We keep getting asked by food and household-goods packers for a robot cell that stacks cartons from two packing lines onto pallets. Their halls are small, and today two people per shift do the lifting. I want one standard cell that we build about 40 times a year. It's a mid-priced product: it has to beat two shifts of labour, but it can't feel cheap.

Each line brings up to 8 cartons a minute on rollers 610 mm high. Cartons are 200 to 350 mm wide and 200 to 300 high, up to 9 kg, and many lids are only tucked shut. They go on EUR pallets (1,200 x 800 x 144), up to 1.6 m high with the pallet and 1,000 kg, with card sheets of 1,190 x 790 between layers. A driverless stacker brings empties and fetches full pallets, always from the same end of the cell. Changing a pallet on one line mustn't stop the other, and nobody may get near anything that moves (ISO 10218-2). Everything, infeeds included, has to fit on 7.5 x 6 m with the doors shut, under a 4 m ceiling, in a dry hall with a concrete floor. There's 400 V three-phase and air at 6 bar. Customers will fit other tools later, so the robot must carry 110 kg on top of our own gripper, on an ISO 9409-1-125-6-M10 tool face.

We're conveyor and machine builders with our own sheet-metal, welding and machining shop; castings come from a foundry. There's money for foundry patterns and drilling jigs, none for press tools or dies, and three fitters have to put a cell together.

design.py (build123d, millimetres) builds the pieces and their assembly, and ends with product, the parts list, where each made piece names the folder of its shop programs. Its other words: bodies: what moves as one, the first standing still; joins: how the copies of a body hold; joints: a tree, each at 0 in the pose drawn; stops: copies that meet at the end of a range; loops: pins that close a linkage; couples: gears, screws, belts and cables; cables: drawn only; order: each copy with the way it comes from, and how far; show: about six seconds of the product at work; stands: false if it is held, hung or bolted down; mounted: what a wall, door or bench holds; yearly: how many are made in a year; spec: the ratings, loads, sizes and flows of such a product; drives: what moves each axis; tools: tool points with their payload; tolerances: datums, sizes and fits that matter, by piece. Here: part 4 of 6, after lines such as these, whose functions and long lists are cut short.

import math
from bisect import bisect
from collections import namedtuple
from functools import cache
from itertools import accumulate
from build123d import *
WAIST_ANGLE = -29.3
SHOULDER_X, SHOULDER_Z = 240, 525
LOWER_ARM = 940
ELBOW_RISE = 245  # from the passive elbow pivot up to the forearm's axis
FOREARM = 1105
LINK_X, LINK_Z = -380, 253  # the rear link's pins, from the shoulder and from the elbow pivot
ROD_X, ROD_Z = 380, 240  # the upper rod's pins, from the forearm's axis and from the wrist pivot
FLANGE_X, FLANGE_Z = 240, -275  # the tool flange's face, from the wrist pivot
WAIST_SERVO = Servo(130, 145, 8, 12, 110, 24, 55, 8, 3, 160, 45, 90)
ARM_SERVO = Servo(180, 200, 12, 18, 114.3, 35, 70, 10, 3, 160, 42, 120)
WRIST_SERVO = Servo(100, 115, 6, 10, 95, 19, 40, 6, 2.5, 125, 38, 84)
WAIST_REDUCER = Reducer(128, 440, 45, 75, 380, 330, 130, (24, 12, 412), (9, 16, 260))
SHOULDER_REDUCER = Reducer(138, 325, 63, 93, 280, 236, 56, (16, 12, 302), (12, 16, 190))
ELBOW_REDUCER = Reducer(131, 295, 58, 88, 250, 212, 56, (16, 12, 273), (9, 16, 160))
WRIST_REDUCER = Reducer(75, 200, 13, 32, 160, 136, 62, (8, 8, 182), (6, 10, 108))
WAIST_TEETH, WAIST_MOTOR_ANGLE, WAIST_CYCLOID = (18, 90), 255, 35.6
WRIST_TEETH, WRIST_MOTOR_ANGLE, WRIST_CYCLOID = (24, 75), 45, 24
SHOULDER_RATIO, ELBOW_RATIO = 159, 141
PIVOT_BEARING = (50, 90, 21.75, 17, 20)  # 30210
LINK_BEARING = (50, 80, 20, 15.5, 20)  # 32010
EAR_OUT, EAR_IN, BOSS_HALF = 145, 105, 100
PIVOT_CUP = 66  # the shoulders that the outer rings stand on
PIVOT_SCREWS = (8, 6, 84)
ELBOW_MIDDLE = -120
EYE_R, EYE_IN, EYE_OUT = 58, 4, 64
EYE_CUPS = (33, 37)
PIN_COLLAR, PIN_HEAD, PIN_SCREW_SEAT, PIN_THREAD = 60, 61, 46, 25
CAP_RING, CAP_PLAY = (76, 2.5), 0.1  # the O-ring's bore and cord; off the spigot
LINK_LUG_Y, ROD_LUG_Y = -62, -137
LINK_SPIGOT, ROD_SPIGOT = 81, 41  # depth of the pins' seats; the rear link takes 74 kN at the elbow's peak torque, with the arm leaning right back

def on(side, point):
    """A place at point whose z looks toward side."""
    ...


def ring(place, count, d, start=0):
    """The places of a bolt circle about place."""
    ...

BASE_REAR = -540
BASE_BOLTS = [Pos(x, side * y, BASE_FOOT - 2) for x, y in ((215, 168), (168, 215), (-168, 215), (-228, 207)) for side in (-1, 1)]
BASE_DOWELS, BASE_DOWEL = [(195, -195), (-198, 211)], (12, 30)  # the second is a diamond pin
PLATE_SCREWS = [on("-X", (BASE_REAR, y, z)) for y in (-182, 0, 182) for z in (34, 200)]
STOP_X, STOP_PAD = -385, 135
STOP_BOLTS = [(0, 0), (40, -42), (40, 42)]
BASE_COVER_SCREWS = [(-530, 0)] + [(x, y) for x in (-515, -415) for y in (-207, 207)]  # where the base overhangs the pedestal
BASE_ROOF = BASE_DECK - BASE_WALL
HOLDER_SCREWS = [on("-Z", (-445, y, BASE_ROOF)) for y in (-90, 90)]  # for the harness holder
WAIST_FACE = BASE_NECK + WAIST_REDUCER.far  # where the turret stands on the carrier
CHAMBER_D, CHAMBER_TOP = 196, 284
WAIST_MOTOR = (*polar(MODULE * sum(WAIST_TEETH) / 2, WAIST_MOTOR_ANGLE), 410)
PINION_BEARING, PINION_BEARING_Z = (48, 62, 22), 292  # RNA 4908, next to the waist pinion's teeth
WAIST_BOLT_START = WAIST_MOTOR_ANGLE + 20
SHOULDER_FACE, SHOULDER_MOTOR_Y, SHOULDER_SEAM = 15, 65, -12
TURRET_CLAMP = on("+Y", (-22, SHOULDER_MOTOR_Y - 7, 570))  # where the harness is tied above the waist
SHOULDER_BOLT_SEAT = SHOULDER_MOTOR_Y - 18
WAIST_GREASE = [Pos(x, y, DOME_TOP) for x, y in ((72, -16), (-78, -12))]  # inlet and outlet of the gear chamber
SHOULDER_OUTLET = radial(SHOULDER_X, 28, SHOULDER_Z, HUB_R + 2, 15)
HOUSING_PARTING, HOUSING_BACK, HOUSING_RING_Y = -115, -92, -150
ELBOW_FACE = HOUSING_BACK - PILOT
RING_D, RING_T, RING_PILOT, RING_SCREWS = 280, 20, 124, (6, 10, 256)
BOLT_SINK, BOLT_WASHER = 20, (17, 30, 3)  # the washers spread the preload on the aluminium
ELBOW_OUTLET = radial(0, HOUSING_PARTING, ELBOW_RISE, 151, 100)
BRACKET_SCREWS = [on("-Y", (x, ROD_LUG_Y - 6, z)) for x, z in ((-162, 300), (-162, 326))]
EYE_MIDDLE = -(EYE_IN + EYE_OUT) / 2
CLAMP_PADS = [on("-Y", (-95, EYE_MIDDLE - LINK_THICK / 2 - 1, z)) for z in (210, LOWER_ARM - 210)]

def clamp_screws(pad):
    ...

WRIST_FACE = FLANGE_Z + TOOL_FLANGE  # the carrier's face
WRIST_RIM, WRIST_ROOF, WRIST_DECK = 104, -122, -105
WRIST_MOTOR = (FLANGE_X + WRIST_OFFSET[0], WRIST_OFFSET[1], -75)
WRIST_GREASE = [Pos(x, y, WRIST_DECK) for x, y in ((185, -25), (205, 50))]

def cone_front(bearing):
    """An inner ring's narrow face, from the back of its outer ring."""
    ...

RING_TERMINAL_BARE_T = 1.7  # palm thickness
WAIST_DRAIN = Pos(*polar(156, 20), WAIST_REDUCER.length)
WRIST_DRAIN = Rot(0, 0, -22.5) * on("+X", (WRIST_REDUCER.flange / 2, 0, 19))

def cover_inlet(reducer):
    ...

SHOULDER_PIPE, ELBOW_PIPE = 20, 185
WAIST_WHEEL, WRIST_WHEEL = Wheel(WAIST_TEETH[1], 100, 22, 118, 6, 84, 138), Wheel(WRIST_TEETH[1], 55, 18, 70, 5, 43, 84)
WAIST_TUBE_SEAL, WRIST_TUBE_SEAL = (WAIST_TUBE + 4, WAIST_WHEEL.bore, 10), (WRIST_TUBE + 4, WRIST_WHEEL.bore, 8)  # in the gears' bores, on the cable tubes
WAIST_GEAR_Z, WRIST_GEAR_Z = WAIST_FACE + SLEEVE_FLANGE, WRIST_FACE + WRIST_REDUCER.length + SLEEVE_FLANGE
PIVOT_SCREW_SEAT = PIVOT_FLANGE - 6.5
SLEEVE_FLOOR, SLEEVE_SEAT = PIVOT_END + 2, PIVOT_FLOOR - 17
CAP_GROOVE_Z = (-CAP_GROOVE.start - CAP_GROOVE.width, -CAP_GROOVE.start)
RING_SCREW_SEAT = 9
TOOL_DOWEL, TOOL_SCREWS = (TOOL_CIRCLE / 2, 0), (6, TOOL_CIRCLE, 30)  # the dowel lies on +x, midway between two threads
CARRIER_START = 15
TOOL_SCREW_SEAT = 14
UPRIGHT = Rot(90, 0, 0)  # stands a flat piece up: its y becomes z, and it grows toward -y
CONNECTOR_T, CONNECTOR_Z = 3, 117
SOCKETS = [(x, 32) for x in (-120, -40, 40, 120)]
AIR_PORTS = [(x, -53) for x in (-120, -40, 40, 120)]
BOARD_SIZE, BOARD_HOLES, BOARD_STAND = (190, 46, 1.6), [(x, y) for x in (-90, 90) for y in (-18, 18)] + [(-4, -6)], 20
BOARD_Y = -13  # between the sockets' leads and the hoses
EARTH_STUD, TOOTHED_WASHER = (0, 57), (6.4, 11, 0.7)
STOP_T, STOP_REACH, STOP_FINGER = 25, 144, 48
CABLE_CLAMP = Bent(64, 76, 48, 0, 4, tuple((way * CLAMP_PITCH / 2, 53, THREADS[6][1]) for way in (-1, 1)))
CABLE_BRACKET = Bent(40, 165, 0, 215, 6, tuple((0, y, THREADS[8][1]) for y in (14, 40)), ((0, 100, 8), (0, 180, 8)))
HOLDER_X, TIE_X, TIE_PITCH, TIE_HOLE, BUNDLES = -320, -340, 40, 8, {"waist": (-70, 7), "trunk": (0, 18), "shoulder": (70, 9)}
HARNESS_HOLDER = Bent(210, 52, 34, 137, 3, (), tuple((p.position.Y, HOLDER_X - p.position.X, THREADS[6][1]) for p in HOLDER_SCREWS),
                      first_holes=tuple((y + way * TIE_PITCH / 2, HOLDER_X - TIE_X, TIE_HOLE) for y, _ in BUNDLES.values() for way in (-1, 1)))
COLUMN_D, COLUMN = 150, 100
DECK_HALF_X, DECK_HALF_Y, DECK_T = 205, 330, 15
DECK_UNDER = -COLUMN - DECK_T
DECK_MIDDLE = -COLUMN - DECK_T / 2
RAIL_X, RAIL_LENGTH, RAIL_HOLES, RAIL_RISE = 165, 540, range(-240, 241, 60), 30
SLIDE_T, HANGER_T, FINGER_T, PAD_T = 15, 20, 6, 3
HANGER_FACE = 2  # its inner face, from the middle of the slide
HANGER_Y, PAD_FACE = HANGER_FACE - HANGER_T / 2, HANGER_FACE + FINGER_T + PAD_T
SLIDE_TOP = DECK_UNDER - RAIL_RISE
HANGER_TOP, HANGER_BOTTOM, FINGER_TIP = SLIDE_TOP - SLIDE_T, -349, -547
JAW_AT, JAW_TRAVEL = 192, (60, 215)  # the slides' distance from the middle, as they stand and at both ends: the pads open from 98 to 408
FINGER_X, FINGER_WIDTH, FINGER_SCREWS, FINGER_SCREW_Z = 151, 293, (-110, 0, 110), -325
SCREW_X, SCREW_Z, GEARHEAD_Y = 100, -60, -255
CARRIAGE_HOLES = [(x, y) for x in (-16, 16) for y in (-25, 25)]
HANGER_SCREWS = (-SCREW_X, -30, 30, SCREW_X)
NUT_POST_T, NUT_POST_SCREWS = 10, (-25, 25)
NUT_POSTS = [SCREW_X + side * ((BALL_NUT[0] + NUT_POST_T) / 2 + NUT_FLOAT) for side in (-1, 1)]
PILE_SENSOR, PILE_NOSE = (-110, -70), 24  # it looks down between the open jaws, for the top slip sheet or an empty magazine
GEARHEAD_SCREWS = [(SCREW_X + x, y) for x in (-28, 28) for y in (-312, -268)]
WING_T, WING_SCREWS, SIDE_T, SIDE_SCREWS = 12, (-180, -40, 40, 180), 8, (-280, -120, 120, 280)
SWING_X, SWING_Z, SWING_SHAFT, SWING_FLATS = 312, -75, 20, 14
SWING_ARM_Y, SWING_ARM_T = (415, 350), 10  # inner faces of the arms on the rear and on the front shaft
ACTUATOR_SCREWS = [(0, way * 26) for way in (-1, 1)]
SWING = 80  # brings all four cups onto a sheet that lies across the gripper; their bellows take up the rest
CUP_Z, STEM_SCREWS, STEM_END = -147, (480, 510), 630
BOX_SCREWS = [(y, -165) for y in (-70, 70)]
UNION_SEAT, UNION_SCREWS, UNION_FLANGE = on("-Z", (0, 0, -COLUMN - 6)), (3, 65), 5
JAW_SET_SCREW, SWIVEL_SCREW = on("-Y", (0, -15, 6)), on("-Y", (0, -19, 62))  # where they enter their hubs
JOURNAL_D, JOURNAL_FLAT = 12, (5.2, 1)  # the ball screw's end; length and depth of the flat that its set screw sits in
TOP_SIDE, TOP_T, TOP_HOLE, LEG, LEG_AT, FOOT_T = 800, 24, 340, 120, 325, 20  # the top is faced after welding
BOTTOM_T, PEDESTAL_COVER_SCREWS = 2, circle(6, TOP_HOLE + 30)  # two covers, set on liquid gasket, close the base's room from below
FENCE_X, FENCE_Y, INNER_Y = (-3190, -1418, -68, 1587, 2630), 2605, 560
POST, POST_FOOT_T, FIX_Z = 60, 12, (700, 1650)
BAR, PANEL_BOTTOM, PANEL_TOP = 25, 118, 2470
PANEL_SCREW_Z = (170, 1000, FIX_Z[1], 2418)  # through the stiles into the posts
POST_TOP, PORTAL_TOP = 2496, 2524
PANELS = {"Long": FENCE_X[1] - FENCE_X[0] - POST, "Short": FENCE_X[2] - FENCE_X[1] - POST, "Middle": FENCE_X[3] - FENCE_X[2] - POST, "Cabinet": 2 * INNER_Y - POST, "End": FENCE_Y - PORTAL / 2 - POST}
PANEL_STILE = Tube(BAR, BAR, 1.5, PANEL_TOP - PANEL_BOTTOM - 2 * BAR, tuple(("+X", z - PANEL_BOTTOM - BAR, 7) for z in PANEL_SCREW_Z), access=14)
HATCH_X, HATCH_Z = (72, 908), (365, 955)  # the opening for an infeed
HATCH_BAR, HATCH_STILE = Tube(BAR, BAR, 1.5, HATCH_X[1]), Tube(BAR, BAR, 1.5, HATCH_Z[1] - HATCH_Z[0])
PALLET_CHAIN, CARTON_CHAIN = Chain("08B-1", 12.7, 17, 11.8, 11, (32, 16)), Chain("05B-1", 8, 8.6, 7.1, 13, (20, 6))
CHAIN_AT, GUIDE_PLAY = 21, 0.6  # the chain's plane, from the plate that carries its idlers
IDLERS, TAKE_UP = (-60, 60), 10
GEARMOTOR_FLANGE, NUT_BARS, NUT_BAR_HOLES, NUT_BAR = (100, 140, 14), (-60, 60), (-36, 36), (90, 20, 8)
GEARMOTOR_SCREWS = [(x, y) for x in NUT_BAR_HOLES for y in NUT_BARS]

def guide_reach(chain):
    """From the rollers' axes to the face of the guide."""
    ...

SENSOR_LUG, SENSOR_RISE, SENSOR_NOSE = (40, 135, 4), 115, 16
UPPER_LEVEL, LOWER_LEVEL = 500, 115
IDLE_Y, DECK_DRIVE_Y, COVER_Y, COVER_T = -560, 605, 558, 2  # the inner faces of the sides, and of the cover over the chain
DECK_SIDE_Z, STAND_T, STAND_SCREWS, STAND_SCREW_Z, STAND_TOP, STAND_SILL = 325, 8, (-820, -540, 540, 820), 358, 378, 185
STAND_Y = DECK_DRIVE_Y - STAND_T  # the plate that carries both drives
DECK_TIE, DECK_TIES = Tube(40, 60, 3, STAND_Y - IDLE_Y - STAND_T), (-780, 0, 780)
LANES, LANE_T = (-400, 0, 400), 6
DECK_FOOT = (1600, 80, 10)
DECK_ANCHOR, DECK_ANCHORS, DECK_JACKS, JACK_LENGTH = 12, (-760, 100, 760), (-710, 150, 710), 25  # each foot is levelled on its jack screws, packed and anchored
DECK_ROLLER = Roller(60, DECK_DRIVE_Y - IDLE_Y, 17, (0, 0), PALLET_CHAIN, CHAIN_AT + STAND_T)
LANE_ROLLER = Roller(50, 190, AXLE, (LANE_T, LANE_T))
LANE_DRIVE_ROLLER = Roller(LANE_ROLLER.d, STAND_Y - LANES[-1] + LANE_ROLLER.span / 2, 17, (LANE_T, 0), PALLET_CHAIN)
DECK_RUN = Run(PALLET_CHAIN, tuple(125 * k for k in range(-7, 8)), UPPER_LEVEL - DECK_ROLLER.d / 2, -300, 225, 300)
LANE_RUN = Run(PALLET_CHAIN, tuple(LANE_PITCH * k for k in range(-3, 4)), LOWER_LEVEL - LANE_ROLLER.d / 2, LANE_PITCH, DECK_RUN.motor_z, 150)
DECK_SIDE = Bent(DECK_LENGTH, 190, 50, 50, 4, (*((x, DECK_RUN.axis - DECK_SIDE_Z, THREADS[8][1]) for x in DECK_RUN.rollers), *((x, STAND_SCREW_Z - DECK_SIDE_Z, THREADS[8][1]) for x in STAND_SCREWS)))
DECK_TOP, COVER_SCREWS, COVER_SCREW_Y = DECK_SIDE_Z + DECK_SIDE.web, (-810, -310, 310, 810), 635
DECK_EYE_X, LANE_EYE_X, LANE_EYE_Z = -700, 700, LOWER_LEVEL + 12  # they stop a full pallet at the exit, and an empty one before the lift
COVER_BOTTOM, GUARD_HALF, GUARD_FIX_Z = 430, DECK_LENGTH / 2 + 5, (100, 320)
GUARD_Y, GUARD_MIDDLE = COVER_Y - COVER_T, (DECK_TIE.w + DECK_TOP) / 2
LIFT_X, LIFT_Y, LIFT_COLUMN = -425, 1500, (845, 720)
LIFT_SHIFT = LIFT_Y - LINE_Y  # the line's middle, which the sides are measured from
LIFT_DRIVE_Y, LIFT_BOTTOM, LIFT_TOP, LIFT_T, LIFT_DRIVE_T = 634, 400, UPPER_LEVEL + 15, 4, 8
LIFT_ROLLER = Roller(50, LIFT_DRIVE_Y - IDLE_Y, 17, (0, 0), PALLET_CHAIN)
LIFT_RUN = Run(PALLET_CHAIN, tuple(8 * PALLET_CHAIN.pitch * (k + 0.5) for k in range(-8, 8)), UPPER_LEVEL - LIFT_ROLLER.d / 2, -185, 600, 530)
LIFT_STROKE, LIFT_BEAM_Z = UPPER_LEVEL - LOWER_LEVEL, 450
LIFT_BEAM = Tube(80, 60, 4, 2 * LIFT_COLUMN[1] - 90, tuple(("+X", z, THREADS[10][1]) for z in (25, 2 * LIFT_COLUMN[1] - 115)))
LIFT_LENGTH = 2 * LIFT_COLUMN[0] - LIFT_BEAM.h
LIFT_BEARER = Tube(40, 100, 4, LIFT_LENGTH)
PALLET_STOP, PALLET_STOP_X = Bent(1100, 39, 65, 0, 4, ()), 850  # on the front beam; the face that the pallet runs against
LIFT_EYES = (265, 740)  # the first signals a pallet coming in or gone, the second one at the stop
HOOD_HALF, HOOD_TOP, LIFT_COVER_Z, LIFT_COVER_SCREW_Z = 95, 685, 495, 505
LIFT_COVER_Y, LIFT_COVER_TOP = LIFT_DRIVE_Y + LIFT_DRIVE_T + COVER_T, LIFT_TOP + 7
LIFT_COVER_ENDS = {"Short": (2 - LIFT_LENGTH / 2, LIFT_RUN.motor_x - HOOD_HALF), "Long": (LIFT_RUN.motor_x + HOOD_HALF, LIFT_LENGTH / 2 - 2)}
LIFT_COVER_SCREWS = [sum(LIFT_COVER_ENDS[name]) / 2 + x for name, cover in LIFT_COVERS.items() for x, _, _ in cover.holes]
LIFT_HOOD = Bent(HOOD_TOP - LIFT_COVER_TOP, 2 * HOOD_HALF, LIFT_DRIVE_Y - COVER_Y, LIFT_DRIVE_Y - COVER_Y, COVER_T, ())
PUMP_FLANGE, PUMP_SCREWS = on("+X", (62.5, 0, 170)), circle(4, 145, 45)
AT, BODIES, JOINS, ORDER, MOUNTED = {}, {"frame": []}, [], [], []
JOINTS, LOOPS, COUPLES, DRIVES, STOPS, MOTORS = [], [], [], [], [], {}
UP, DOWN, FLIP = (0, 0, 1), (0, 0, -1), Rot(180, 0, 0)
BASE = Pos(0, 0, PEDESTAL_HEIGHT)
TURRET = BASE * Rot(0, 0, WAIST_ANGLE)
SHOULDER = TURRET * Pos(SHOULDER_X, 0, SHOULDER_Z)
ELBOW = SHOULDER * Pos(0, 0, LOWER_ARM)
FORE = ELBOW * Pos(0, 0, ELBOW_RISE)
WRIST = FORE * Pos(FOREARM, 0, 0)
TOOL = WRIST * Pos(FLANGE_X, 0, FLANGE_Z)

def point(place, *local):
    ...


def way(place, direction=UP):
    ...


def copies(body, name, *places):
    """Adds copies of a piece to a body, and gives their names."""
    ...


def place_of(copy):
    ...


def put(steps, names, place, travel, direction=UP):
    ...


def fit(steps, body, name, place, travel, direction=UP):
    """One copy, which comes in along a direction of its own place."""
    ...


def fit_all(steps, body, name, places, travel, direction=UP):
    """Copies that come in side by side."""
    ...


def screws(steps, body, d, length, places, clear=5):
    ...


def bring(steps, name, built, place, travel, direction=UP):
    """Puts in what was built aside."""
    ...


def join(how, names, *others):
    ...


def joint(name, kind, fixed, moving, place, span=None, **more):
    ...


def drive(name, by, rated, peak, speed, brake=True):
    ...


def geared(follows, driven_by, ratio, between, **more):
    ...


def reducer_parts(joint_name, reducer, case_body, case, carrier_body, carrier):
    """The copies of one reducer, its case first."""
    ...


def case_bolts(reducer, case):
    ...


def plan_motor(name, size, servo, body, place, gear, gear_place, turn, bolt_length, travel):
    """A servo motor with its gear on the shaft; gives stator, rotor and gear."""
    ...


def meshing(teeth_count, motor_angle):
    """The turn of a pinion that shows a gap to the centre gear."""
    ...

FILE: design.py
def plan_base():
    (x0, y0), (x1, y1) = BASE_DOWELS
    in_line = Rot(0, 0, math.degrees(math.atan2(y1 - y0, x1 - x0)))
    for name, (x, y) in zip(("Base dowel", "Base diamond pin"), BASE_DOWELS):
        join("press", fit(ORDER, "frame", name, BASE * Pos(x, y, -BASE_DOWEL[1] / 2) * in_line, 30), "Pedestal top-1")
    built = []
    fit(built, "frame", "Base", BASE, 10)
    fit(built, "frame", "Harness holder", BASE * Plane((HOLDER_X, 0, BASE_ROOF - HARNESS_HOLDER.web), x_dir=(0, -1, 0), z_dir=(-1, 0, 0)).location, BASE_ROOF + 5, (0, -1, 0))
    screws(built, "frame", 6, 12, [BASE * p * Pos(0, 0, HARNESS_HOLDER.thick) for p in HOLDER_SCREWS], BASE_ROOF)
    bring(ORDER, "base", built, BASE, 60)
    screws(ORDER, "frame", 20, 55, [BASE * p for p in BASE_BOLTS])
    fit(ORDER, "frame", "Stop block", BASE * Pos(STOP_X, 0, STOP_PAD), 120)
    screws(ORDER, "frame", 16, 45, [BASE * Pos(STOP_X + x, y, STOP_PAD + STOP_T) for x, y in STOP_BOLTS])
    built, back = [], CONNECTORS * FLIP
    fit(built, "frame", "Connector plate", CONNECTORS, 10)
    for name, nut, spots in (("Cable socket", "Lock nut M32", SOCKETS), ("Air port", "Lock nut M16", AIR_PORTS)):
        fit_all(built, "frame", name, [CONNECTORS * Pos(x, y, CONNECTOR_T) for x, y in spots], 20)
        fit_all(built, "frame", nut, [back * Pos(x, -y) for x, y in spots], 20)
    stud = CONNECTORS * Pos(*EARTH_STUD)
    screws(built, "frame", 6, 12, [stud * Pos(0, 0, CONNECTOR_T)])
    fit(built, "frame", "Toothed washer", stud * FLIP, 15)  # bites through the coat
    terminal = stud * FLIP * Pos(0, 0, TOOTHED_WASHER[2])
    fit(built, "frame", "Earth terminal", terminal * Rot(0, 0, 180), 15)
    fit(built, "frame", "Nut M6", terminal * Pos(0, 0, RING_TERMINAL_BARE_T) * Rot(0, 0, 30), 15)
    board = back * Pos(0, -BOARD_Y)
    fit_all(built, "frame", "Standoff", [board * Pos(x, y) for x, y in BOARD_HOLES], 20)
    screws(built, "frame", 3, 8, [CONNECTORS * Pos(x, BOARD_Y - y, CONNECTOR_T) for x, y in BOARD_HOLES])
    fit(built, "frame", "Brake board", board * Pos(0, 0, BOARD_STAND), 20)
    screws(built, "frame", 3, 8, [board * Pos(x, y, BOARD_STAND + BOARD_SIZE[2]) for x, y in BOARD_HOLES])
    bring(ORDER, "connector panel", built, CONNECTORS, 60)
    screws(ORDER, "frame", 6, 12, [BASE * p * Pos(0, 0, CONNECTOR_T) for p in PLATE_SCREWS])
    plan_bottom_cover("Base cover", BASE, BASE_COVER_SCREWS)


def plan_bottom_cover(name, face, spots):
    fit(ORDER, "frame", name, face * Pos(0, 0, -BOTTOM_T), 20, DOWN)
    screws(ORDER, "frame", 6, 12, [face * on("-Z", (x, y, -BOTTOM_T)) for x, y in spots])


CONNECTORS = BASE * Pos(BASE_REAR, 0, CONNECTOR_Z) * Rot(0, 0, -90) * UPRIGHT


def plan_grease(steps, body, inlet, outlet):
    fit(steps, body, "Grease nipple", inlet, 10)
    fit(steps, body, "Set screw M8x10", outlet, 15)


def plan_grease_pipe(steps, body, name, inlet, length):
    """Leads from a reducer's end cover out through the wall of its link."""
    fit(steps, body, name, inlet, length + 15)
    fit(steps, body, "Grease nipple", inlet * Pos(0, 0, length), 10)


# Flanges and spigots that close a gear chamber are sealed with liquid gasket. Each reducer is flushed from its nipple to the plug at its other end;
# the plugs beside the waist's and the flange's nipples let the air out. The sealed pivots are greased for life.
def plan_waist():
    case, carrier = BASE * on("-Z", (0, 0, WAIST_FACE)), TURRET * on("-Z", (0, 0, WAIST_FACE)) * Rot(0, 0, -WAIST_BOLT_START)
    wheel_place = TURRET * Pos(0, 0, WAIST_GEAR_Z) * Rot(0, 0, WAIST_MOTOR_ANGLE)
    parts = reducer_parts("Waist", WAIST_REDUCER, "frame", case, "turret", carrier) + copies("waist gear", "Waist input sleeve", wheel_place)
    put(ORDER, parts, BASE, 70)
    screws(ORDER, "frame", 12, 50, case_bolts(WAIST_REDUCER, case))
    wheel = fit(ORDER, "waist gear", "Waist gear", wheel_place, 20)
    screws(ORDER, "waist gear", 6, 30, ring(wheel_place * Pos(0, 0, WAIST_WHEEL.width), 6, WAIST_WHEEL.circle))
    join("press", fit(ORDER, "waist gear", "Waist tube seal", wheel_place * Pos(0, 0, WAIST_WHEEL.width - WAIST_TUBE_SEAL[2] - 1), 20), wheel)
    built = []
    turret = fit(built, "turret", "Turret", TURRET, 10)
    join("press", fit(built, "turret", "Waist tube", TURRET * Pos(0, 0, CHAMBER_TOP), 180, DOWN), turret)
    join("press", fit(built, "turret", "Pinion bearing", TURRET * Pos(*WAIST_MOTOR[:2], PINION_BEARING_Z), 90, DOWN), turret)
    plan_grease(built, "turret", *(TURRET * port for port in WAIST_GREASE))
    fit(built, "turret", "Set screw M16x16", TURRET * SHOULDER_OUTLET * Pos(0, 0, -1), 20)
    bring(ORDER, "turret", built, TURRET, 200)
    screws(ORDER, "turret", 16, 150, ring(carrier * Pos(0, 0, WAIST_REDUCER.length), *WAIST_REDUCER.carrier_bolts[::2]))
    fit(ORDER, "turret", "Set screw M8x10", carrier * WAIST_DRAIN, 15)
    plan_bottom_cover("Pedestal cover", BASE * Pos(0, 0, -TOP_T), PEDESTAL_COVER_SCREWS)
    stator, rotor, pinion = plan_motor("waist", "Waist motor", WAIST_SERVO, "turret", TURRET * Pos(WAIST_MOTOR), "Waist pinion", None, meshing(WAIST_TEETH[0], WAIST_MOTOR_ANGLE), 25, 200)
    joint("waist", "hinge", "frame", "turret", TURRET, (-160 - WAIST_ANGLE, 160 - WAIST_ANGLE))
    joint("waist gear", "hinge", "turret", "waist gear", wheel_place)
    geared("waist gear", "waist", WAIST_CYCLOID, (parts[-1], parts[1]), unit=True)
    geared("waist rotor", "waist gear", -WAIST_TEETH[1] / WAIST_TEETH[0], (pinion, wheel))
    drive("waist", (stator, rotor), 2000, 6000, 130)  # 14.3 N m x 178 x 0.8


def plan_bearings(steps, name, bearing, boss_body, boss, shaft_body, places, spacer, seal, seal_places):
    """A pair of taper roller bearings with the spacer between them, and their seals, into a boss."""
    for place in places:
        if place is places[1]:
            fit(steps, shaft_body, spacer, places[0] * Pos(0, 0, cone_front(bearing)) * FLIP, 180)
        cup, cone = copies(boss_body, name + " cup", place)[0], copies(shaft_body, name + " cone", place)[0]
        put(steps, [cup, cone], place, 45)
        join("press", cup, boss)
    for place in seal_places:
        join("press", fit(steps, boss_body, seal, place * FLIP, 20, DOWN), boss)


def pivot_bearings(steps, boss_body, boss, fork_body, middle):
    sides = (middle, middle * FLIP)
    plan_bearings(steps, "Pivot bearing", PIVOT_BEARING, boss_body, boss, fork_body, [p * Pos(0, 0, PIVOT_CUP) for p in sides], "Pivot spacer", "Pivot seal", [p * Pos(0, 0, BOSS_HALF) for p in sides])


def plan_pivot_shaft(body, fork, middle):
    far = middle * FLIP
    fit(ORDER, body, "Pivot shaft", middle, 260)
    screws(ORDER, body, 6, 16, ring(middle * Pos(0, 0, PIVOT_SCREW_SEAT), *PIVOT_SCREWS[::2]))
    fit(ORDER, body, "Pivot sleeve", far, 70)
    screws(ORDER, body, 16, 40, [far * Pos(0, 0, SLEEVE_SEAT)])
    join("press", fit(ORDER, body, "Pivot cap", far * Pos(0, 0, EAR_OUT), 20), fork)


def plan_shoulder():
    case, built = TURRET * on("-Y", (SHOULDER_X, SHOULDER_FACE, SHOULDER_Z)), []
    fit(built, "lower arm", "Lower arm", SHOULDER, 10)
    parts = reducer_parts("Shoulder", SHOULDER_REDUCER, "lower arm", case, "turret", case)
    put(built, parts, case, 130, DOWN)
    screws(built, "lower arm", 12, 50, case_bolts(SHOULDER_REDUCER, case))
    plan_grease_pipe(built, "lower arm", "Shoulder grease pipe", case * cover_inlet(SHOULDER_REDUCER), SHOULDER_PIPE)
    bring(ORDER, "lower arm", built, case, 30)
    motor = TURRET * on("+Y", (SHOULDER_X, SHOULDER_MOTOR_Y, SHOULDER_Z))
    screws(ORDER, "turret", 16, 55, ring(motor * Pos(0, 0, SHOULDER_BOLT_SEAT - SHOULDER_MOTOR_Y), *SHOULDER_REDUCER.carrier_bolts[::2]))
    stator, rotor, gear = plan_motor("shoulder", "Arm motor", ARM_SERVO, "turret", motor, "Shoulder input gear", case, 0, 35, 220)
    joint("shoulder", "hinge", "turret", "lower arm", SHOULDER * on("+Y", (0, 0, 0)), SHOULDER_RANGE)
    geared("shoulder rotor", "shoulder", -SHOULDER_RATIO, (gear, parts[0]), unit=True)
    drive("shoulder", (stator, rotor), 4800, 12000, 120)  # 36 N m x 159 x 0.85


# Held by the controller's safety-rated axis limits, with the overrun of a stop included; 7 degrees past its rear limit, and 9 short of the rear link's dead centre, the lower arm meets the turret's lug
SHOULDER_RANGE, ELBOW_RANGE = (-40, 95), (-110, 15)
REACHING_DOWN = {"waist": 90, "shoulder": 55}  # the forearm folds right in only while the lower arm leans out over free floor
SHOULDER_GAP, ELBOW_GAP = SHOULDER_MOTOR_Y - SHOULDER_FACE, ELBOW_FACE - HOUSING_RING_Y + RING_T
ELBOW_PIVOT, WRIST_PIVOT = ELBOW * on("-Y", (0, ELBOW_MIDDLE, 0)), WRIST * on("+Y", (0, 0, 0))
ELBOW_MOTOR = ELBOW * on("-Y", (0, HOUSING_RING_Y - RING_T, ELBOW_RISE))


def plan_elbow():
    built = []
    pivot_bearings(built, "elbow housing", fit(built, "elbow housing", "Elbow housing", ELBOW, 10), "lower arm", ELBOW_PIVOT)
    fit(built, "elbow housing", "Set screw M16x16", ELBOW * ELBOW_OUTLET * Pos(0, 0, -1), 20)
    bring(ORDER, "elbow housing", built, ELBOW, 200)
    plan_pivot_shaft("lower arm", "Lower arm-1", ELBOW_PIVOT)
    case, built = ELBOW * on("+Y", (0, ELBOW_FACE, ELBOW_RISE)), []
    pivot_bearings(built, "forearm", fit(built, "forearm", "Forearm", FORE, 10), "wrist", WRIST_PIVOT)
    clocked = case * Rot(0, 0, -90)  # the grease inlet lies behind the axis
    parts = reducer_parts("Elbow", ELBOW_REDUCER, "forearm", clocked, "elbow housing", case)
    put(built, parts, case, 140, DOWN)
    screws(built, "forearm", 12, 50, case_bolts(ELBOW_REDUCER, case))
    plan_grease_pipe(built, "forearm", "Elbow grease pipe", clocked * cover_inlet(ELBOW_REDUCER), ELBOW_PIPE)
    bring(ORDER, "forearm", built, case, 160)
    front = ELBOW_MOTOR * Pos(0, 0, -RING_T)
    seats = ring(front * Pos(0, 0, -BOLT_SINK), *ELBOW_REDUCER.carrier_bolts[::2])
    fit_all(ORDER, "elbow housing", "Washer M16", seats, 30)
    screws(ORDER, "elbow housing", 16, 60, [seat * Pos(0, 0, BOLT_WASHER[2]) for seat in seats])
    fit(ORDER, "elbow housing", "Motor ring", front, 30)
    screws(ORDER, "elbow housing", 10, 25, ring(front * Pos(0, 0, RING_SCREW_SEAT), *RING_SCREWS[::2], 30))
    stator, rotor, gear = plan_motor("elbow", "Arm motor", ARM_SERVO, "elbow housing", ELBOW_MOTOR, "Elbow input gear", case, 0, 35, 220)
    joint("elbow pivot", "hinge", "lower arm", "elbow housing", ELBOW_PIVOT, SHOULDER_RANGE)
    joint("elbow", "hinge", "elbow housing", "forearm", FORE * on("-Y", (0, 0, 0)), ELBOW_RANGE, after=REACHING_DOWN)
    geared("elbow rotor", "elbow", -ELBOW_RATIO, (gear, parts[0]), unit=True)
    drive("elbow", (stator, rotor), 3700, 9000, 125)  # the reducer's rating; the motor gives 4300
    bracket = ELBOW * BRACKET_SCREWS[0] * Pos(0, -CABLE_BRACKET.holes[0][1], CABLE_BRACKET.thick) * Rot(0, 180, 0)
    fit(ORDER, "elbow housing", "Cable bracket", bracket, 240, DOWN)
    screws(ORDER, "elbow housing", 8, 20, [ELBOW * p * Pos(0, 0, CABLE_BRACKET.thick) for p in BRACKET_SCREWS])


def plan_wrist():
    axis, built = WRIST * Pos(FLANGE_X, 0, 0), []
    housing = fit(built, "wrist", "Wrist housing", WRIST, 10)
    join("press", fit(built, "wrist", "Wrist tube", axis * Pos(0, 0, WRIST_ROOF), 110, DOWN), housing)
    case, carrier = axis * Pos(0, 0, WRIST_FACE) * Rot(0, 0, 22.5), axis * Pos(0, 0, WRIST_FACE) * Rot(0, 0, -CARRIER_START)
    wheel_place, unit = axis * Pos(0, 0, WRIST_GEAR_Z) * Rot(0, 0, WRIST_MOTOR_ANGLE), []
    parts = reducer_parts("Flange", WRIST_REDUCER, "wrist", case, "tool", carrier) + copies("flange gear", "Flange input sleeve", wheel_place)
    put(unit, parts, axis, 10)
    wheel = fit(unit, "flange gear", "Wrist gear", wheel_place, 20)
    screws(unit, "flange gear", 5, 25, ring(wheel_place * Pos(0, 0, WRIST_WHEEL.width), 6, WRIST_WHEEL.circle))
    join("press", fit(unit, "flange gear", "Wrist tube seal", wheel_place * Pos(0, 0, WRIST_WHEEL.width - WRIST_TUBE_SEAL[2] - 1), 20), wheel)
    bring(built, "flange reducer", unit, axis, 120, DOWN)
    screws(built, "wrist", 8, 35, case_bolts(WRIST_REDUCER, case))
    plan_grease(built, "wrist", *(WRIST * port for port in WRIST_GREASE))
    fit(built, "wrist", "Set screw M6x8", case * WRIST_DRAIN, 15)
    fit(built, "tool", "Tool flange", TOOL, 20, DOWN)
    screws(built, "tool", 10, 40, ring(TOOL * on("-Z", (0, 0, TOOL_SCREW_SEAT)), *WRIST_REDUCER.carrier_bolts[::2], CARRIER_START))
    bring(ORDER, "wrist", built, WRIST, 200, (1, 0, 0))
    plan_pivot_shaft("wrist", housing, WRIST_PIVOT)
    stator, rotor, pinion = plan_motor("flange", "Flange motor", WRIST_SERVO, "wrist", WRIST * Pos(WRIST_MOTOR), "Wrist pinion", None, meshing(WRIST_TEETH[0], WRIST_MOTOR_ANGLE), 20, 480)
    joint("wrist pivot", "hinge", "forearm", "wrist", WRIST_PIVOT, ELBOW_RANGE)
    joint("flange", "hinge", "wrist", "tool", TOOL, (-360, 360))
    joint("flange gear", "hinge", "wrist", "flange gear", wheel_place)
    geared("flange gear", "flange", -WRIST_CYCLOID, (parts[-1], parts[1]), unit=True)
    geared("flange rotor", "flange gear", -WRIST_TEETH[1] / WRIST_TEETH[0], (pinion, wheel))
    drive("flange", (stator, rotor), 265, 800, 330)  # 4.8 N m x 75 x 0.75


def plan_link(name, origin, far_end, lug_bodies, span, pin, spigot):
    """A levelling link on two pins."""
    body, built = name.lower(), []
    link = fit(built, body, name, origin, 10)
    lugs = [origin * on("-Y", spot) for spot in ((0, 0, 0), far_end)]
    for lug, lug_body in zip(lugs, lug_bodies):
        plan_bearings(built, "Link bearing", LINK_BEARING, body, link, lug_body, [lug * Pos(0, 0, EYE_CUPS[0]) * FLIP, lug * Pos(0, 0, EYE_CUPS[1])], "Link shim", "Link seal", [lug * Pos(0, 0, EYE_IN) * FLIP])
        fit(built, lug_body, "Link spacer", lug, 20, DOWN)
    bring(ORDER, body, built, lugs[0], 300)
    for lug, lug_body in zip(lugs, lug_bodies):
        fit(ORDER, lug_body, pin, lug, spigot + 70)
        screws(ORDER, lug_body, 16, PIN_SCREW_SEAT + spigot + PIN_THREAD - 2, [lug * Pos(0, 0, PIN_SCREW_SEAT)])
        face, closure = lug * Pos(0, 0, EYE_OUT), []
        cap = fit(closure, body, "Link cap", face, 10)
        join("snap", fit(closure, body, "Cap O-ring", face * Pos(0, 0, CAP_GROOVE_Z[0] + CAP_RING[1] / 2), 10, DOWN), cap, link)
        bring(ORDER, cap.lower(), closure, face, 20)
    joint(body, "hinge", lug_bodies[0], body, lugs[0] * Pos(0, 0, -EYE_MIDDLE), span)
    LOOPS.append({"between": [body, lug_bodies[1]], "at": point(lugs[1], 0, 0, -EYE_MIDDLE), "axis": way(lugs[1])})


REAR_LINK, UPPER_ROD = SHOULDER * Pos(LINK_X, LINK_LUG_Y, LINK_Z), FORE * Pos(ROD_X, ROD_LUG_Y, ROD_Z)


def plan_links():
    plan_link("Rear link", REAR_LINK, (0, 0, LOWER_ARM), ("turret", "elbow housing"), (-SHOULDER_RANGE[1], -SHOULDER_RANGE[0]), "Link pin", LINK_SPIGOT)
    plan_link("Upper rod", UPPER_ROD, (FOREARM, 0, 0), ("elbow housing", "wrist"), ELBOW_RANGE, "Rod pin", ROD_SPIGOT)
    for pad in CLAMP_PADS:
        face = REAR_LINK * pad * Pos(0, 0, CABLE_CLAMP.thick)
        fit(ORDER, "rear link", "Cable clamp", face * Rot(0, 0, 90) * FLIP * Pos(0, -CABLE_CLAMP.holes[0][1]), 100, DOWN)
        screws(ORDER, "rear link", 6, 12, clamp_screws(face))
    pad = TURRET * TURRET_CLAMP
    fit(ORDER, "turret", "Cable clamp", pad * Rot(0, 0, -90) * Pos(0, -CABLE_CLAMP.holes[0][1]), 100)
    screws(ORDER, "turret", 6, 12, clamp_screws(pad * Pos(0, 0, CABLE_CLAMP.thick)))

def plan_jaw(name, side):
    """A jaw on its rails, and the ball screw that moves it."""
    body, jaw, built = name + " jaw", side * Pos(0, -JAW_AT), []
    for x in (-RAIL_X, RAIL_X):
        fit(ORDER, body, "Carriage", jaw * on("-Z", (x, 0, DECK_UNDER)), 260, (0, 1, 0))
    fit(built, body, "Jaw hanger", jaw * Pos(0, HANGER_FACE) * UPRIGHT, 10)
    fit(built, body, "Jaw slide", jaw * Pos(0, 0, HANGER_TOP), 20)
    screws(built, body, 8, 30, [jaw * Pos(x, HANGER_Y, SLIDE_TOP) for x in HANGER_SCREWS])
    inner = jaw * Pos(0, HANGER_FACE + FINGER_T)
    for x in (-FINGER_X, FINGER_X):
        finger = fit(built, body, "Jaw finger", inner * Pos(x, 0) * UPRIGHT, 20, DOWN)
        join("glue", fit(built, body, "Jaw pad", inner * Pos(x, PAD_T) * UPRIGHT, 20, DOWN), finger)
    screws(built, body, 6, 16, [inner * on("+Y", (x + dx, 0, FINGER_SCREW_Z)) for x in (-FINGER_X, FINGER_X) for dx in FINGER_SCREWS])
    bring(ORDER, body, built, jaw, 30, DOWN)
    screws(ORDER, body, 5, 20, [jaw * on("-Z", (x + dx, y, HANGER_TOP)) for x in (-RAIL_X, RAIL_X) for dx, y in CARRIAGE_HOLES])
    axis, built = side * on("+Y", (SCREW_X, GEARHEAD_Y, SCREW_Z)), []
    motor = copies("tool", "Jaw motor", side) + copies(name + " screw", "Jaw motor output", axis)
    spindle = copies(name + " screw", "Ball screw", axis) + copies(body, "Ball nut", jaw * Pos(SCREW_X, 0, SCREW_Z))
    put(built, motor, axis, 10)
    put(built, spindle, axis, 40)
    fit(built, name + " screw", "Set screw M5x8", axis * JAW_SET_SCREW * Pos(0, 0, -1 - JOURNAL_FLAT[1]), 15)
    for x, turn in zip(NUT_POSTS, (-90, 90)):
        fit(built, body, "Nut post", jaw * Pos(x, 0) * Rot(0, 0, turn) * UPRIGHT * Pos(0, 0, -NUT_POST_T / 2), 15)
    bring(ORDER, name + " jaw drive", built, side, 50)
    screws(ORDER, "tool", 10, 30, [side * on("-Z", (x, y, DECK_UNDER)) for x, y in GEARHEAD_SCREWS])
    screws(ORDER, body, 5, 25, [jaw * on("-Z", (x, y, HANGER_TOP)) for x in NUT_POSTS for y in NUT_POST_SCREWS])
    joint(body, "slide", "tool", body, jaw * on("+Y", (RAIL_X, 0, DECK_UNDER - 10)), (JAW_AT - JAW_TRAVEL[1], JAW_AT - JAW_TRAVEL[0]))
    joint(name + " screw", "hinge", "tool", name + " screw", axis)
    geared(name + " screw", body, -36, spindle, unit=True)
    drive(body, motor, 650, 1000, 250)  # 0.64 N m x 2 x 0.8 on a lead of 10; its stage limits the peak


def plan_swing(name, shaft_name, x, half, case):
    """A shaft with two arms, whose cups lift slip sheets."""
    body, side = name + " cups", TOOL * Pos(x, 0, SWING_Z) * Rot(0, 0, 180 * (x > 0))
    shaft = copies(body, shaft_name, side * on("+Y", (0, 0, 0)))[0]
    put(ORDER, [shaft], TOOL, 2 * half + 40, (0, -1, 0))
    screws(ORDER, body, 6, 16, [AT["Swivel rotor"][x > 0] * SWIVEL_SCREW])
    for out in (-1, 1):
        flat, outward = side * Pos(0, out * half + SWING_ARM_T * (out > 0)) * UPRIGHT, (0, 0, -out)
        outer = flat * (Pos(0, 0, SWING_ARM_T) if out < 0 else Pos())
        turn, built = Pos() if out < 0 else FLIP, []
        fit(built, body, "Sheet arm", flat, 10)
        blade = outer * Pos(0, CUP_Z) * turn
        stem = fit(built, body, "Cup stem", blade, 20)
        screws(built, body, 5, 16, [blade * Pos(x, 0, 8) for x in STEM_SCREWS])
        join("press", fit(built, body, "Suction cup", blade * on("+X", (STEM_END, 0, 4)), 20), stem)
        bring(ORDER, f"{name} arm {out + 2}", built, flat, 20, outward)
        fit(ORDER, body, "Large washer", outer * turn, 10)
        screws(ORDER, body, 8, 16, [outer * turn * Pos(0, 0, 2)])
    joint(body, "hinge", "tool", body, side * on("+Y", (0, 0, 0)), (0, SWING))
    drive(body, case, 15, 15, 180, brake=False)


def plan_gripper():
    fit(ORDER, "tool", "Dowel", TOOL * Pos(*TOOL_DOWEL, -10), 20, DOWN)
    join("press", "Dowel-1", "Tool flange-1")
    fit(ORDER, "tool", "Gripper column", TOOL, 20, DOWN)
    join("press", fit(ORDER, "tool", "Dowel", TOOL * Pos(*TOOL_DOWEL, -COLUMN - 10), 20, DOWN), "Gripper column-1")
    fit(ORDER, "tool", "Gripper deck", TOOL * Pos(0, 0, DECK_UNDER), 20, DOWN)
    under = TOOL * on("-Z", (0, 0, DECK_UNDER))
    screws(ORDER, "tool", 10, 130, ring(under, *TOOL_SCREWS))
    union = copies("wrist", "Union stem", TOOL) + copies("tool", "Union body", TOOL)
    put(ORDER, union, TOOL, 190, DOWN)
    screws(ORDER, "tool", 4, 12, ring(TOOL * UNION_SEAT * Pos(0, 0, UNION_FLANGE), *UNION_SCREWS))
    fit_all(ORDER, "tool", "Rail", [under * Pos(x, 0) for x in (-RAIL_X, RAIL_X)], 20)
    screws(ORDER, "tool", 5, 20, [under * Pos(x, y, 9) for x in (-RAIL_X, RAIL_X) for y in RAIL_HOLES])
    plan_eye("tool", "Pile sensor", TOOL * Pos(*PILE_SENSOR, -COLUMN), DECK_T)
    sides = (TOOL, TOOL * Rot(0, 0, 180))
    for name, side in zip(("near", "far"), sides):
        plan_jaw(name, side)
    for k, side in enumerate(sides):
        face, built = side * Rot(0, 0, 90) * Pos(0, -DECK_HALF_X) * UPRIGHT, []
        fit(built, "tool", "Gripper side", face, 10)
        if k:
            fit(built, "tool", "Valve box", face * Pos(0, 0, SIDE_T), 20)
            screws(built, "tool", 6, 16, [face * Pos(y, z) * FLIP for y, z in BOX_SCREWS])
        bring(ORDER, f"gripper side {k + 1}", built, face, 130)
        screws(ORDER, "tool", 6, 20, [face * Pos(y, DECK_MIDDLE, SIDE_T) for y in SIDE_SCREWS])
    swivels = {}
    for k, side in enumerate(sides):
        face, built = side * Pos(0, -DECK_HALF_Y) * UPRIGHT, []
        wing = fit(built, "tool", "Wing", face, 10)
        join("press", fit_all(built, "tool", "Bush", [face * Pos(x, SWING_Z, WING_T) for x in (-SWING_X, SWING_X)], 20), wing)
        for name, x in (("rear", SWING_X), ("front", -SWING_X)) * k:
            seat = face * Pos(x, SWING_Z) * FLIP
            swivels[name] = copies("tool", "Swivel case", seat) + copies(name + " cups", "Swivel rotor", seat)
            put(built, swivels[name], seat, 20)
            screws(built, "tool", 5, 20, [face * Pos(x, SWING_Z + y, WING_T) for _, y in ACTUATOR_SCREWS])
        bring(ORDER, f"wing {k + 1}", built, face, 90)
        screws(ORDER, "tool", 6, 25, [face * Pos(x, DECK_MIDDLE, WING_T) for x in WING_SCREWS])
    plan_swing("rear", "Long swing shaft", -SWING_X, SWING_ARM_Y[0], swivels["rear"])
    plan_swing("front", "Short swing shaft", SWING_X, SWING_ARM_Y[1], swivels["front"])


def outward(station, y):
    """Stands a flat piece or a bent side up on the line y, growing away from the station's middle."""
    return station * Rot(0, 0, 180 * (y > 0)) * Pos(0, -abs(y)) * UPRIGHT


def wound(body, name, place):
    ORDER.append({"put": copies(body, name, place), "in_place": "wound"})


def lowered(body, name, places, aside, rise):
    """Copies that come down beside their places and are then pushed home."""
    names = copies(body, name, *places)
    ORDER.append({"put": names, "path": [way(places[0], aside), [0, 0, rise]]})
    return names


def handed(station, y, thick, hand):
    """Stands a flat piece up from y to y + thick, with its x along the station's if hand is 1, and against it if hand is -1."""
    return station * (Pos(0, y + thick) if hand > 0 else Pos(0, y) * Rot(0, 0, 180)) * UPRIGHT


def end_roller(name, kind, body, place):
    unit = copies(body, kind + " end axle", place) + copies(name + " roller", kind + " end roller", place)
    joint(name + " roller", "hinge", body, name + " roller", place)
    return unit


def plan_run(name, kind, band, body, station, hand, run, y, wall, shell, rise=0):
    """Gearmotor, idlers and chain of a run, on the plate whose inner face lies at y. With rise, the motor hangs, and is lowered so far to its place."""
    along, length = lambda x, z: station * Pos(hand * x, 0, z), 20 if wall > 4 else 16
    face = outward(along(run.motor_x, run.motor_z), y + wall) * Rot(0, 0, 90 if rise else 90 - 90 * hand)
    unit = copies(body, kind + " gearmotor", face) + copies(name + " output", kind + " gearmotor output", face)
    ORDER.append({"put": unit, "path": [way(face, (0, 0, 75))] + [[0, 0, rise]] * bool(rise)})
    fit_all(ORDER, body, "Nut bar", [face * Pos(0, z, -wall) * FLIP for z in NUT_BARS], 70 if rise else 4)
    screws(ORDER, body, 8, GEARMOTOR_FLANGE[2] + wall + NUT_BAR[2], [face * Pos(x, z, GEARMOTOR_FLANGE[2]) for x, z in GEARMOTOR_SCREWS], 150)
    seats = [along(run.motor_x + x, run.idler_z) * on("-Y", (0, y, 0)) for x in IDLERS]
    fit_all(ORDER, body, "Pallet idler" if run.chain is PALLET_CHAIN else "Carton idler", seats, 70 if rise else 20)
    screws(ORDER, body, 8, length, [seat * Pos(0, 0, -wall) * FLIP for seat in seats])
    wound(body, band, station * Pos(0, y - CHAIN_AT) * Rot(0, 0, 90 - 90 * hand))
    joint(name + " drive", "hinge", body, name + " output", face)
    _, rpm, torque = GEARMOTORS[kind]
    drive(name + " drive", unit, torque, round(1.7 * torque), 6 * rpm, brake=False)
    COUPLES.append({"follows": name + " roller", "drive": name + " drive", "between": [shell, unit[1]], "belt": f"{band}-{len(AT[band])}"})


GEARMOTORS = {"Deck": (0.37, 60, 41), "Lift": (0.37, 75, 34), "Infeed": (0.25, 186, 10)}  # kW, rpm and Nm at the output


def plan_eye(body, name, seat, wall):
    """seat: the outer face of the plate that the eye looks through."""
    fit(ORDER, body, name, seat, 26)
    fit(ORDER, body, "Lock nut M18", seat * Pos(0, 0, -wall) * FLIP, 16)


def plan_eye_lug(steps, body, place, carrier, rise=SENSOR_RISE):
    """Gives the seat for an eye."""
    join("weld", fit(steps, body, "Eye lug", place, 20, (0, 1, 0)), carrier)
    return place * Pos(0, rise, SENSOR_LUG[2])


def plan_deck(name, station, hand):
    """hand: 1 if the station's x runs toward the lift."""
    idle, driven = outward(station, IDLE_Y + STAND_T), handed(station, STAND_Y, STAND_T, 1)
    stands = [fit(ORDER, "frame", "Deck stand", idle, 30, (0, 1, 0)), fit(ORDER, "frame", "Deck drive stand", driven, 30, (0, 1, 0))]
    ties = fit_all(ORDER, "frame", "Deck tie", [station * on("+Y", (x, IDLE_Y + STAND_T, DECK_TIE.w / 2)) * Rot(0, 0, 90) for x in DECK_TIES], 400, (-1, 0, 0))
    MOUNTED.extend(stands)
    join("weld", ties, *stands)
    for stand, y in zip(stands, (IDLE_Y - DECK_FOOT[1] / 2, DECK_DRIVE_Y + DECK_FOOT[1] / 2)):
        foot = fit(ORDER, "frame", "Deck foot", station * Pos(0, y), 30)
        join("weld", foot, stand)
        fit_all(ORDER, "frame", f"Set screw M12x{JACK_LENGTH}", [station * Pos(x, y, JACK_LENGTH) for x in DECK_JACKS], 15)
        MOUNTED.extend([foot, *fit_all(ORDER, "frame", "Deck anchor", [station * Pos(x, y, DECK_FOOT[2]) for x in DECK_ANCHORS], 30)])
    guide = station * Pos(0, STAND_Y - PALLET_CHAIN.guide[0] / 2, LANE_RUN.axis - guide_reach(PALLET_CHAIN)) * FLIP
    join("weld", fit(ORDER, "frame", "Deck chain guide", guide, 400, DOWN), stands[1])
    lanes = []
    for y in LANES:
        rails = [fit(ORDER, "frame", "Lane rail", outward(station * Pos(0, y), side * LANE_ROLLER.span / 2), 400, (0, 1, 0)) for side in ((-1, 1) if y < LANES[-1] else (-1,))]
        join("weld", rails, *ties)
        if y < LANES[-1]:
            rollers = copies("frame", "Lane roller", *(station * on("+Y", (x, y, LANE_RUN.axis)) for x in LANE_RUN.rollers))
            put(ORDER, rollers, station, 60)
            join("rests", rollers, *rails)
            lanes += rollers
    places = [station * on("+Y", (x, STAND_Y - LANE_DRIVE_ROLLER.span / 2, LANE_RUN.axis)) for x in LANE_RUN.rollers]
    rollers, lane_end = copies("frame", "Lane drive roller", *places[1:]), end_roller(name + " lane", "Lane", "frame", places[0])
    put(ORDER, rollers, station, 60)
    put(ORDER, lane_end, station, 60)
    screws(ORDER, "frame", 8, 20, [place * Pos(0, 0, LANE_DRIVE_ROLLER.span / 2 + STAND_T) for place in places])
    lanes += rollers
    plan_eye("frame", "Diffuse eye", idle * Pos(hand * LANE_EYE_X, LANE_EYE_Z, STAND_T), STAND_T)
    for side, y in (("Deck drive side", DECK_DRIVE_Y), ("Deck side", IDLE_Y)):
        face = outward(station, y)
        channel = fit(ORDER, "frame", side, face * Pos(0, DECK_SIDE_Z), 20)
        screws(ORDER, "frame", 8, 12, [face * Pos(x, STAND_SCREW_Z, DECK_SIDE.thick) for x in STAND_SCREWS])
    plan_eye("frame", "Diffuse eye", plan_eye_lug(ORDER, "frame", face * Pos(hand * DECK_EYE_X, DECK_TOP, 30), channel), SENSOR_LUG[2])
    plan_run(name + " lane", "Deck", "Lane chain", "frame", station, 1, LANE_RUN, STAND_Y, STAND_T, lane_end[1])
    places = [station * on("+Y", (x, (IDLE_Y + DECK_DRIVE_Y) / 2, DECK_RUN.axis)) for x in DECK_RUN.rollers]
    upper, deck_end = copies("frame", "Deck roller", *places[1:]), end_roller(name + " deck", "Deck", "frame", places[0])
    plan_run(name + " deck", "Deck", "Deck chain", "frame", station, 1, DECK_RUN, STAND_Y, STAND_T, deck_end[1])
    chain = ORDER.pop()  # it is closed once the rollers are in
    guard = station * Plane((-GUARD_HALF, GUARD_Y, GUARD_MIDDLE), x_dir=UP, z_dir=(0, 1, 0)).location
    fit(ORDER, "frame", "Deck guard", guard, DECK_TOP, (1, 0, 0))
    for side, way_out in (("-X", -1), ("+X", 1)):
        screws(ORDER, "frame", 4, 12, [station * on(side, (way_out * GUARD_HALF, STAND_Y + STAND_T / 2, z)) for z in GUARD_FIX_Z])
    put(ORDER, upper, station, 90)
    put(ORDER, deck_end, station, 90)
    for end in (Pos(), FLIP):
        screws(ORDER, "frame", 8, 20, [place * end * Pos(0, 0, DECK_ROLLER.span / 2 + DECK_SIDE.thick) for place in places])
    ORDER.append(chain)
    built = []
    cover = fit(built, "frame", "Deck cover", outward(station, COVER_Y) * Pos(0, COVER_BOTTOM), 10)
    join("weld", fit(built, "frame", "Deck chain guide", station * Pos(0, STAND_Y - PALLET_CHAIN.guide[0] / 2, DECK_TOP) * FLIP, 90), cover)
    bring(ORDER, name + " deck cover", built, station, 90)
    screws(ORDER, "frame", 6, 16, [station * Pos(x, COVER_SCREW_Y, DECK_TOP + COVER_T) for x in COVER_SCREWS])
    fit_all(ORDER, "frame", "Nut M6", [station * Pos(x, COVER_SCREW_Y, DECK_TOP - DECK_SIDE.thick) * FLIP for x in COVER_SCREWS], 16)
    return lanes, upper


def plan_lift(name, station, hand, level):
    """hand: 1 if the station's x runs away from the deck."""
    body, deck = name + " lift", station * Pos(0, 0, level - UPPER_LEVEL)
    ends = (-LIFT_COLUMN[0], LIFT_COLUMN[0])
    beams = [fit(ORDER, body, "Lift beam", deck * on("+Y", (hand * x, -LIFT_BEAM.length / 2, LIFT_BEAM_Z)) * Rot(0, 0, 90), 20, (-1, 0, 0)) for x in ends]
    middle = deck * Pos(0, LIFT_SHIFT)
    along = lambda x, y=0, z=0: middle * Pos(hand * x, y, z)
    sides = [fit(ORDER, body, "Lift side", outward(middle, IDLE_Y), 130, (0, 1, 0)), fit(ORDER, body, "Lift drive side", handed(middle, LIFT_DRIVE_Y, LIFT_DRIVE_T, hand), 130, (0, 1, 0))]
    join("weld", sides, *beams)
    bearer = middle * on("+X", (-LIFT_LENGTH / 2, IDLE_Y + LIFT_BEARER.h / 2, LIFT_RUN.axis - LIFT_ROLLER.d / 2 - 2 - LIFT_BEARER.w / 2))
    join("weld", fit(ORDER, body, "Lift bearer", bearer, 130, (-1, 0, 0)), sides[0], *beams)
    guide = along(0, LIFT_DRIVE_Y - PALLET_CHAIN.guide[0] / 2, LIFT_RUN.axis - guide_reach(PALLET_CHAIN)) * FLIP
    join("weld", fit(ORDER, body, "Lift chain guide", guide, 130, DOWN), sides[1])
    stop = along(PALLET_STOP_X + PALLET_STOP.thick, 0, LIFT_BEAM_Z + LIFT_BEAM.w / 2) * Rot(0, 0, 90 * hand)
    join("weld", fit(ORDER, body, "Pallet stop", stop, 20), beams[1])
    facing = [(plan_eye_lug(ORDER, body, outward(along(x, 0, LIFT_TOP), IDLE_Y), sides[0]), f"Eye lug-{len(AT['Eye lug'])}") for x in LIFT_EYES]
    for column in (station * Pos(hand * x, 0) * Rot(0, 0, angle) * Pos(0, LIFT_COLUMN[1]) for x in ends for angle in (0, 180)):
        carriage = column * Pos(0, 0, LIFT_BEAM_Z + level - UPPER_LEVEL)
        unit = copies("frame", "Lift column", column) + copies(body, "Lift carriage", carriage)
        put(ORDER, unit, column, 70, (0, 1, 0))
        MOUNTED.append(unit[0])
        screws(ORDER, body, 10, 25, [carriage * Pos(0, -70, LIFT_BEAM.w / 2)])
    joint(body, "slide", "frame", body, carriage, (LOWER_LEVEL - level, UPPER_LEVEL - level))
    drive(body, unit, 22000, 25000, 30)
    places = [along(x) * on("+Y", (0, (IDLE_Y + LIFT_DRIVE_Y) / 2, LIFT_RUN.axis)) for x in LIFT_RUN.rollers]
    rollers, lift_end = copies(body, "Lift roller", *places[1:]), end_roller(body, "Lift", body, places[0])
    put(ORDER, rollers, station, 90)
    put(ORDER, lift_end, station, 90)
    for end, wall in ((Pos(), LIFT_DRIVE_T), (FLIP, LIFT_T)):
        screws(ORDER, body, 8, 20, [place * end * Pos(0, 0, LIFT_ROLLER.span / 2 + wall) for place in places])
    plan_run(body, "Lift", "Lift chain", body, middle, hand, LIFT_RUN, LIFT_DRIVE_Y, LIFT_DRIVE_T, lift_end[1])
    built = []
    covers = [fit(built, body, kind + " lift cover", along(sum(span) / 2, LIFT_COVER_Y, LIFT_COVER_Z) * UPRIGHT, 10) for kind, span in LIFT_COVER_ENDS.items()]
    hood = along(LIFT_RUN.motor_x, COVER_Y) * Plane((-HOOD_HALF, 0, HOOD_TOP - COVER_T - LIFT_HOOD.length / 2), x_dir=UP, z_dir=(0, 1, 0)).location
    wall = fit(built, body, "Lift hood", hood, 20, (1, 0, 0))
    join("weld", wall, *covers)
    join("weld", fit(built, body, "Hood lid", along(LIFT_RUN.motor_x, COVER_Y, HOOD_TOP - COVER_T), 20), wall)
    seats = [plan_eye_lug(built, body, outward(along(x, 0, LIFT_COVER_TOP), LIFT_DRIVE_Y), covers[1]) for x in LIFT_EYES]
    bring(ORDER, name + " lift cover", built, station, 200)
    screws(ORDER, body, 6, 10, [along(x) * on("+Y", (0, LIFT_COVER_Y, LIFT_COVER_SCREW_Z)) for x in LIFT_COVER_SCREWS])
    for seat, (opposite, lug) in zip(seats, facing):
        plan_eye(body, "Photo-eye", seat, SENSOR_LUG[2])
        join("glue", fit(ORDER, body, "Reflector", opposite * Pos(0, 0, -SENSOR_LUG[2]) * FLIP, 20), lug)
    pump = Pos(LIFT_PUMP[0], math.copysign(LIFT_PUMP[1], station.position.Y))
    MOUNTED.append(fit(ORDER, "frame", "Lift pump", pump, 20))
    fit(ORDER, "frame", "Lift motor", pump * PUMP_FLANGE, 40)
    screws(ORDER, "frame", 8, 20, [pump * PUMP_FLANGE * Pos(x, y, 8) for x, y in PUMP_SCREWS])
    return rollers


LIFT_PUMP = (-1130, 612)


def plan_post(x, y, capped=True):
    """Gives the post's name; those beside the doors are longer."""
    foot = fit(ORDER, "frame", "Post foot", Pos(x, y), 20)
    post = fit(ORDER, "frame", "Portal post" if x >= FENCE_X[3] else "Fence post", Pos(x, y, POST_FOOT_T), 20)
    MOUNTED.append(foot)
    join("weld", post, foot)
    if capped:
        join("press", fit(ORDER, "frame", "Post cap", Pos(x, y, POST_TOP), 25), post)
    return post


def plug_ends(body, cap, name, tube):
    for end in (place_of(name) * FLIP, place_of(name) * Pos(0, 0, tube.length)):
        join("press", fit(ORDER, body, cap, end, 16), name)


def plan_panel(kind, post):
    """A mesh panel that starts at the post's place and runs along its x."""
    place, width, built = post * Pos(POST / 2, 0), PANELS[kind], []
    rails = fit_all(built, "frame", kind + " panel rail", [place * on("+X", (0, 0, z)) for z in (PANEL_BOTTOM + BAR / 2, PANEL_TOP - BAR / 2)], 10)
    stiles = fit_all(built, "frame", "Panel stile", [place * Pos(x, 0, PANEL_BOTTOM + BAR) * Rot(0, 0, turn) for x, turn in ((BAR / 2, 0), (width - BAR / 2, 180))], 40, (0, 1, 0))
    join("weld", stiles, *rails)
    bars = []
    if kind == "End":
        bars = fit_all(built, "frame", "Hatch bar", [place * on("+X", (BAR, 0, z)) for z in (HATCH_Z[0] - BAR / 2, HATCH_Z[1] + BAR / 2)], 40, (0, 1, 0))
        uprights = fit_all(built, "frame", "Hatch stile", [place * Pos(x, 0, HATCH_Z[0]) for x in (HATCH_X[0] - BAR / 2, HATCH_X[1] + BAR / 2)], 40, (0, 1, 0))
        join("weld", bars, stiles[0], *uprights)
    join("weld", fit(built, "frame", kind + " mesh", place * Pos(0, BAR / 2), 20, (0, 1, 0)), *rails, *stiles, *bars)
    bring(ORDER, f"panel {len(AT['Panel stile']) // 2}", built, place, 60, (0, 1, 0))
    for side, x in (("+X", PANEL_STILE.wall), ("-X", width - PANEL_STILE.wall)):
        seats = [place * on(side, (x, 0, z)) for z in PANEL_SCREW_Z]
        ORDER.append({"put": copies("frame", "Tapping screw 19", *seats), "path": [way(seats[0], (0, 0, 50)), way(place, (0, -50, 0))]})
    for bar in bars:
        join("press", fit(ORDER, "frame", "Hatch bar cap", place_of(bar) * Pos(0, 0, HATCH_BAR.length), 16), bar)
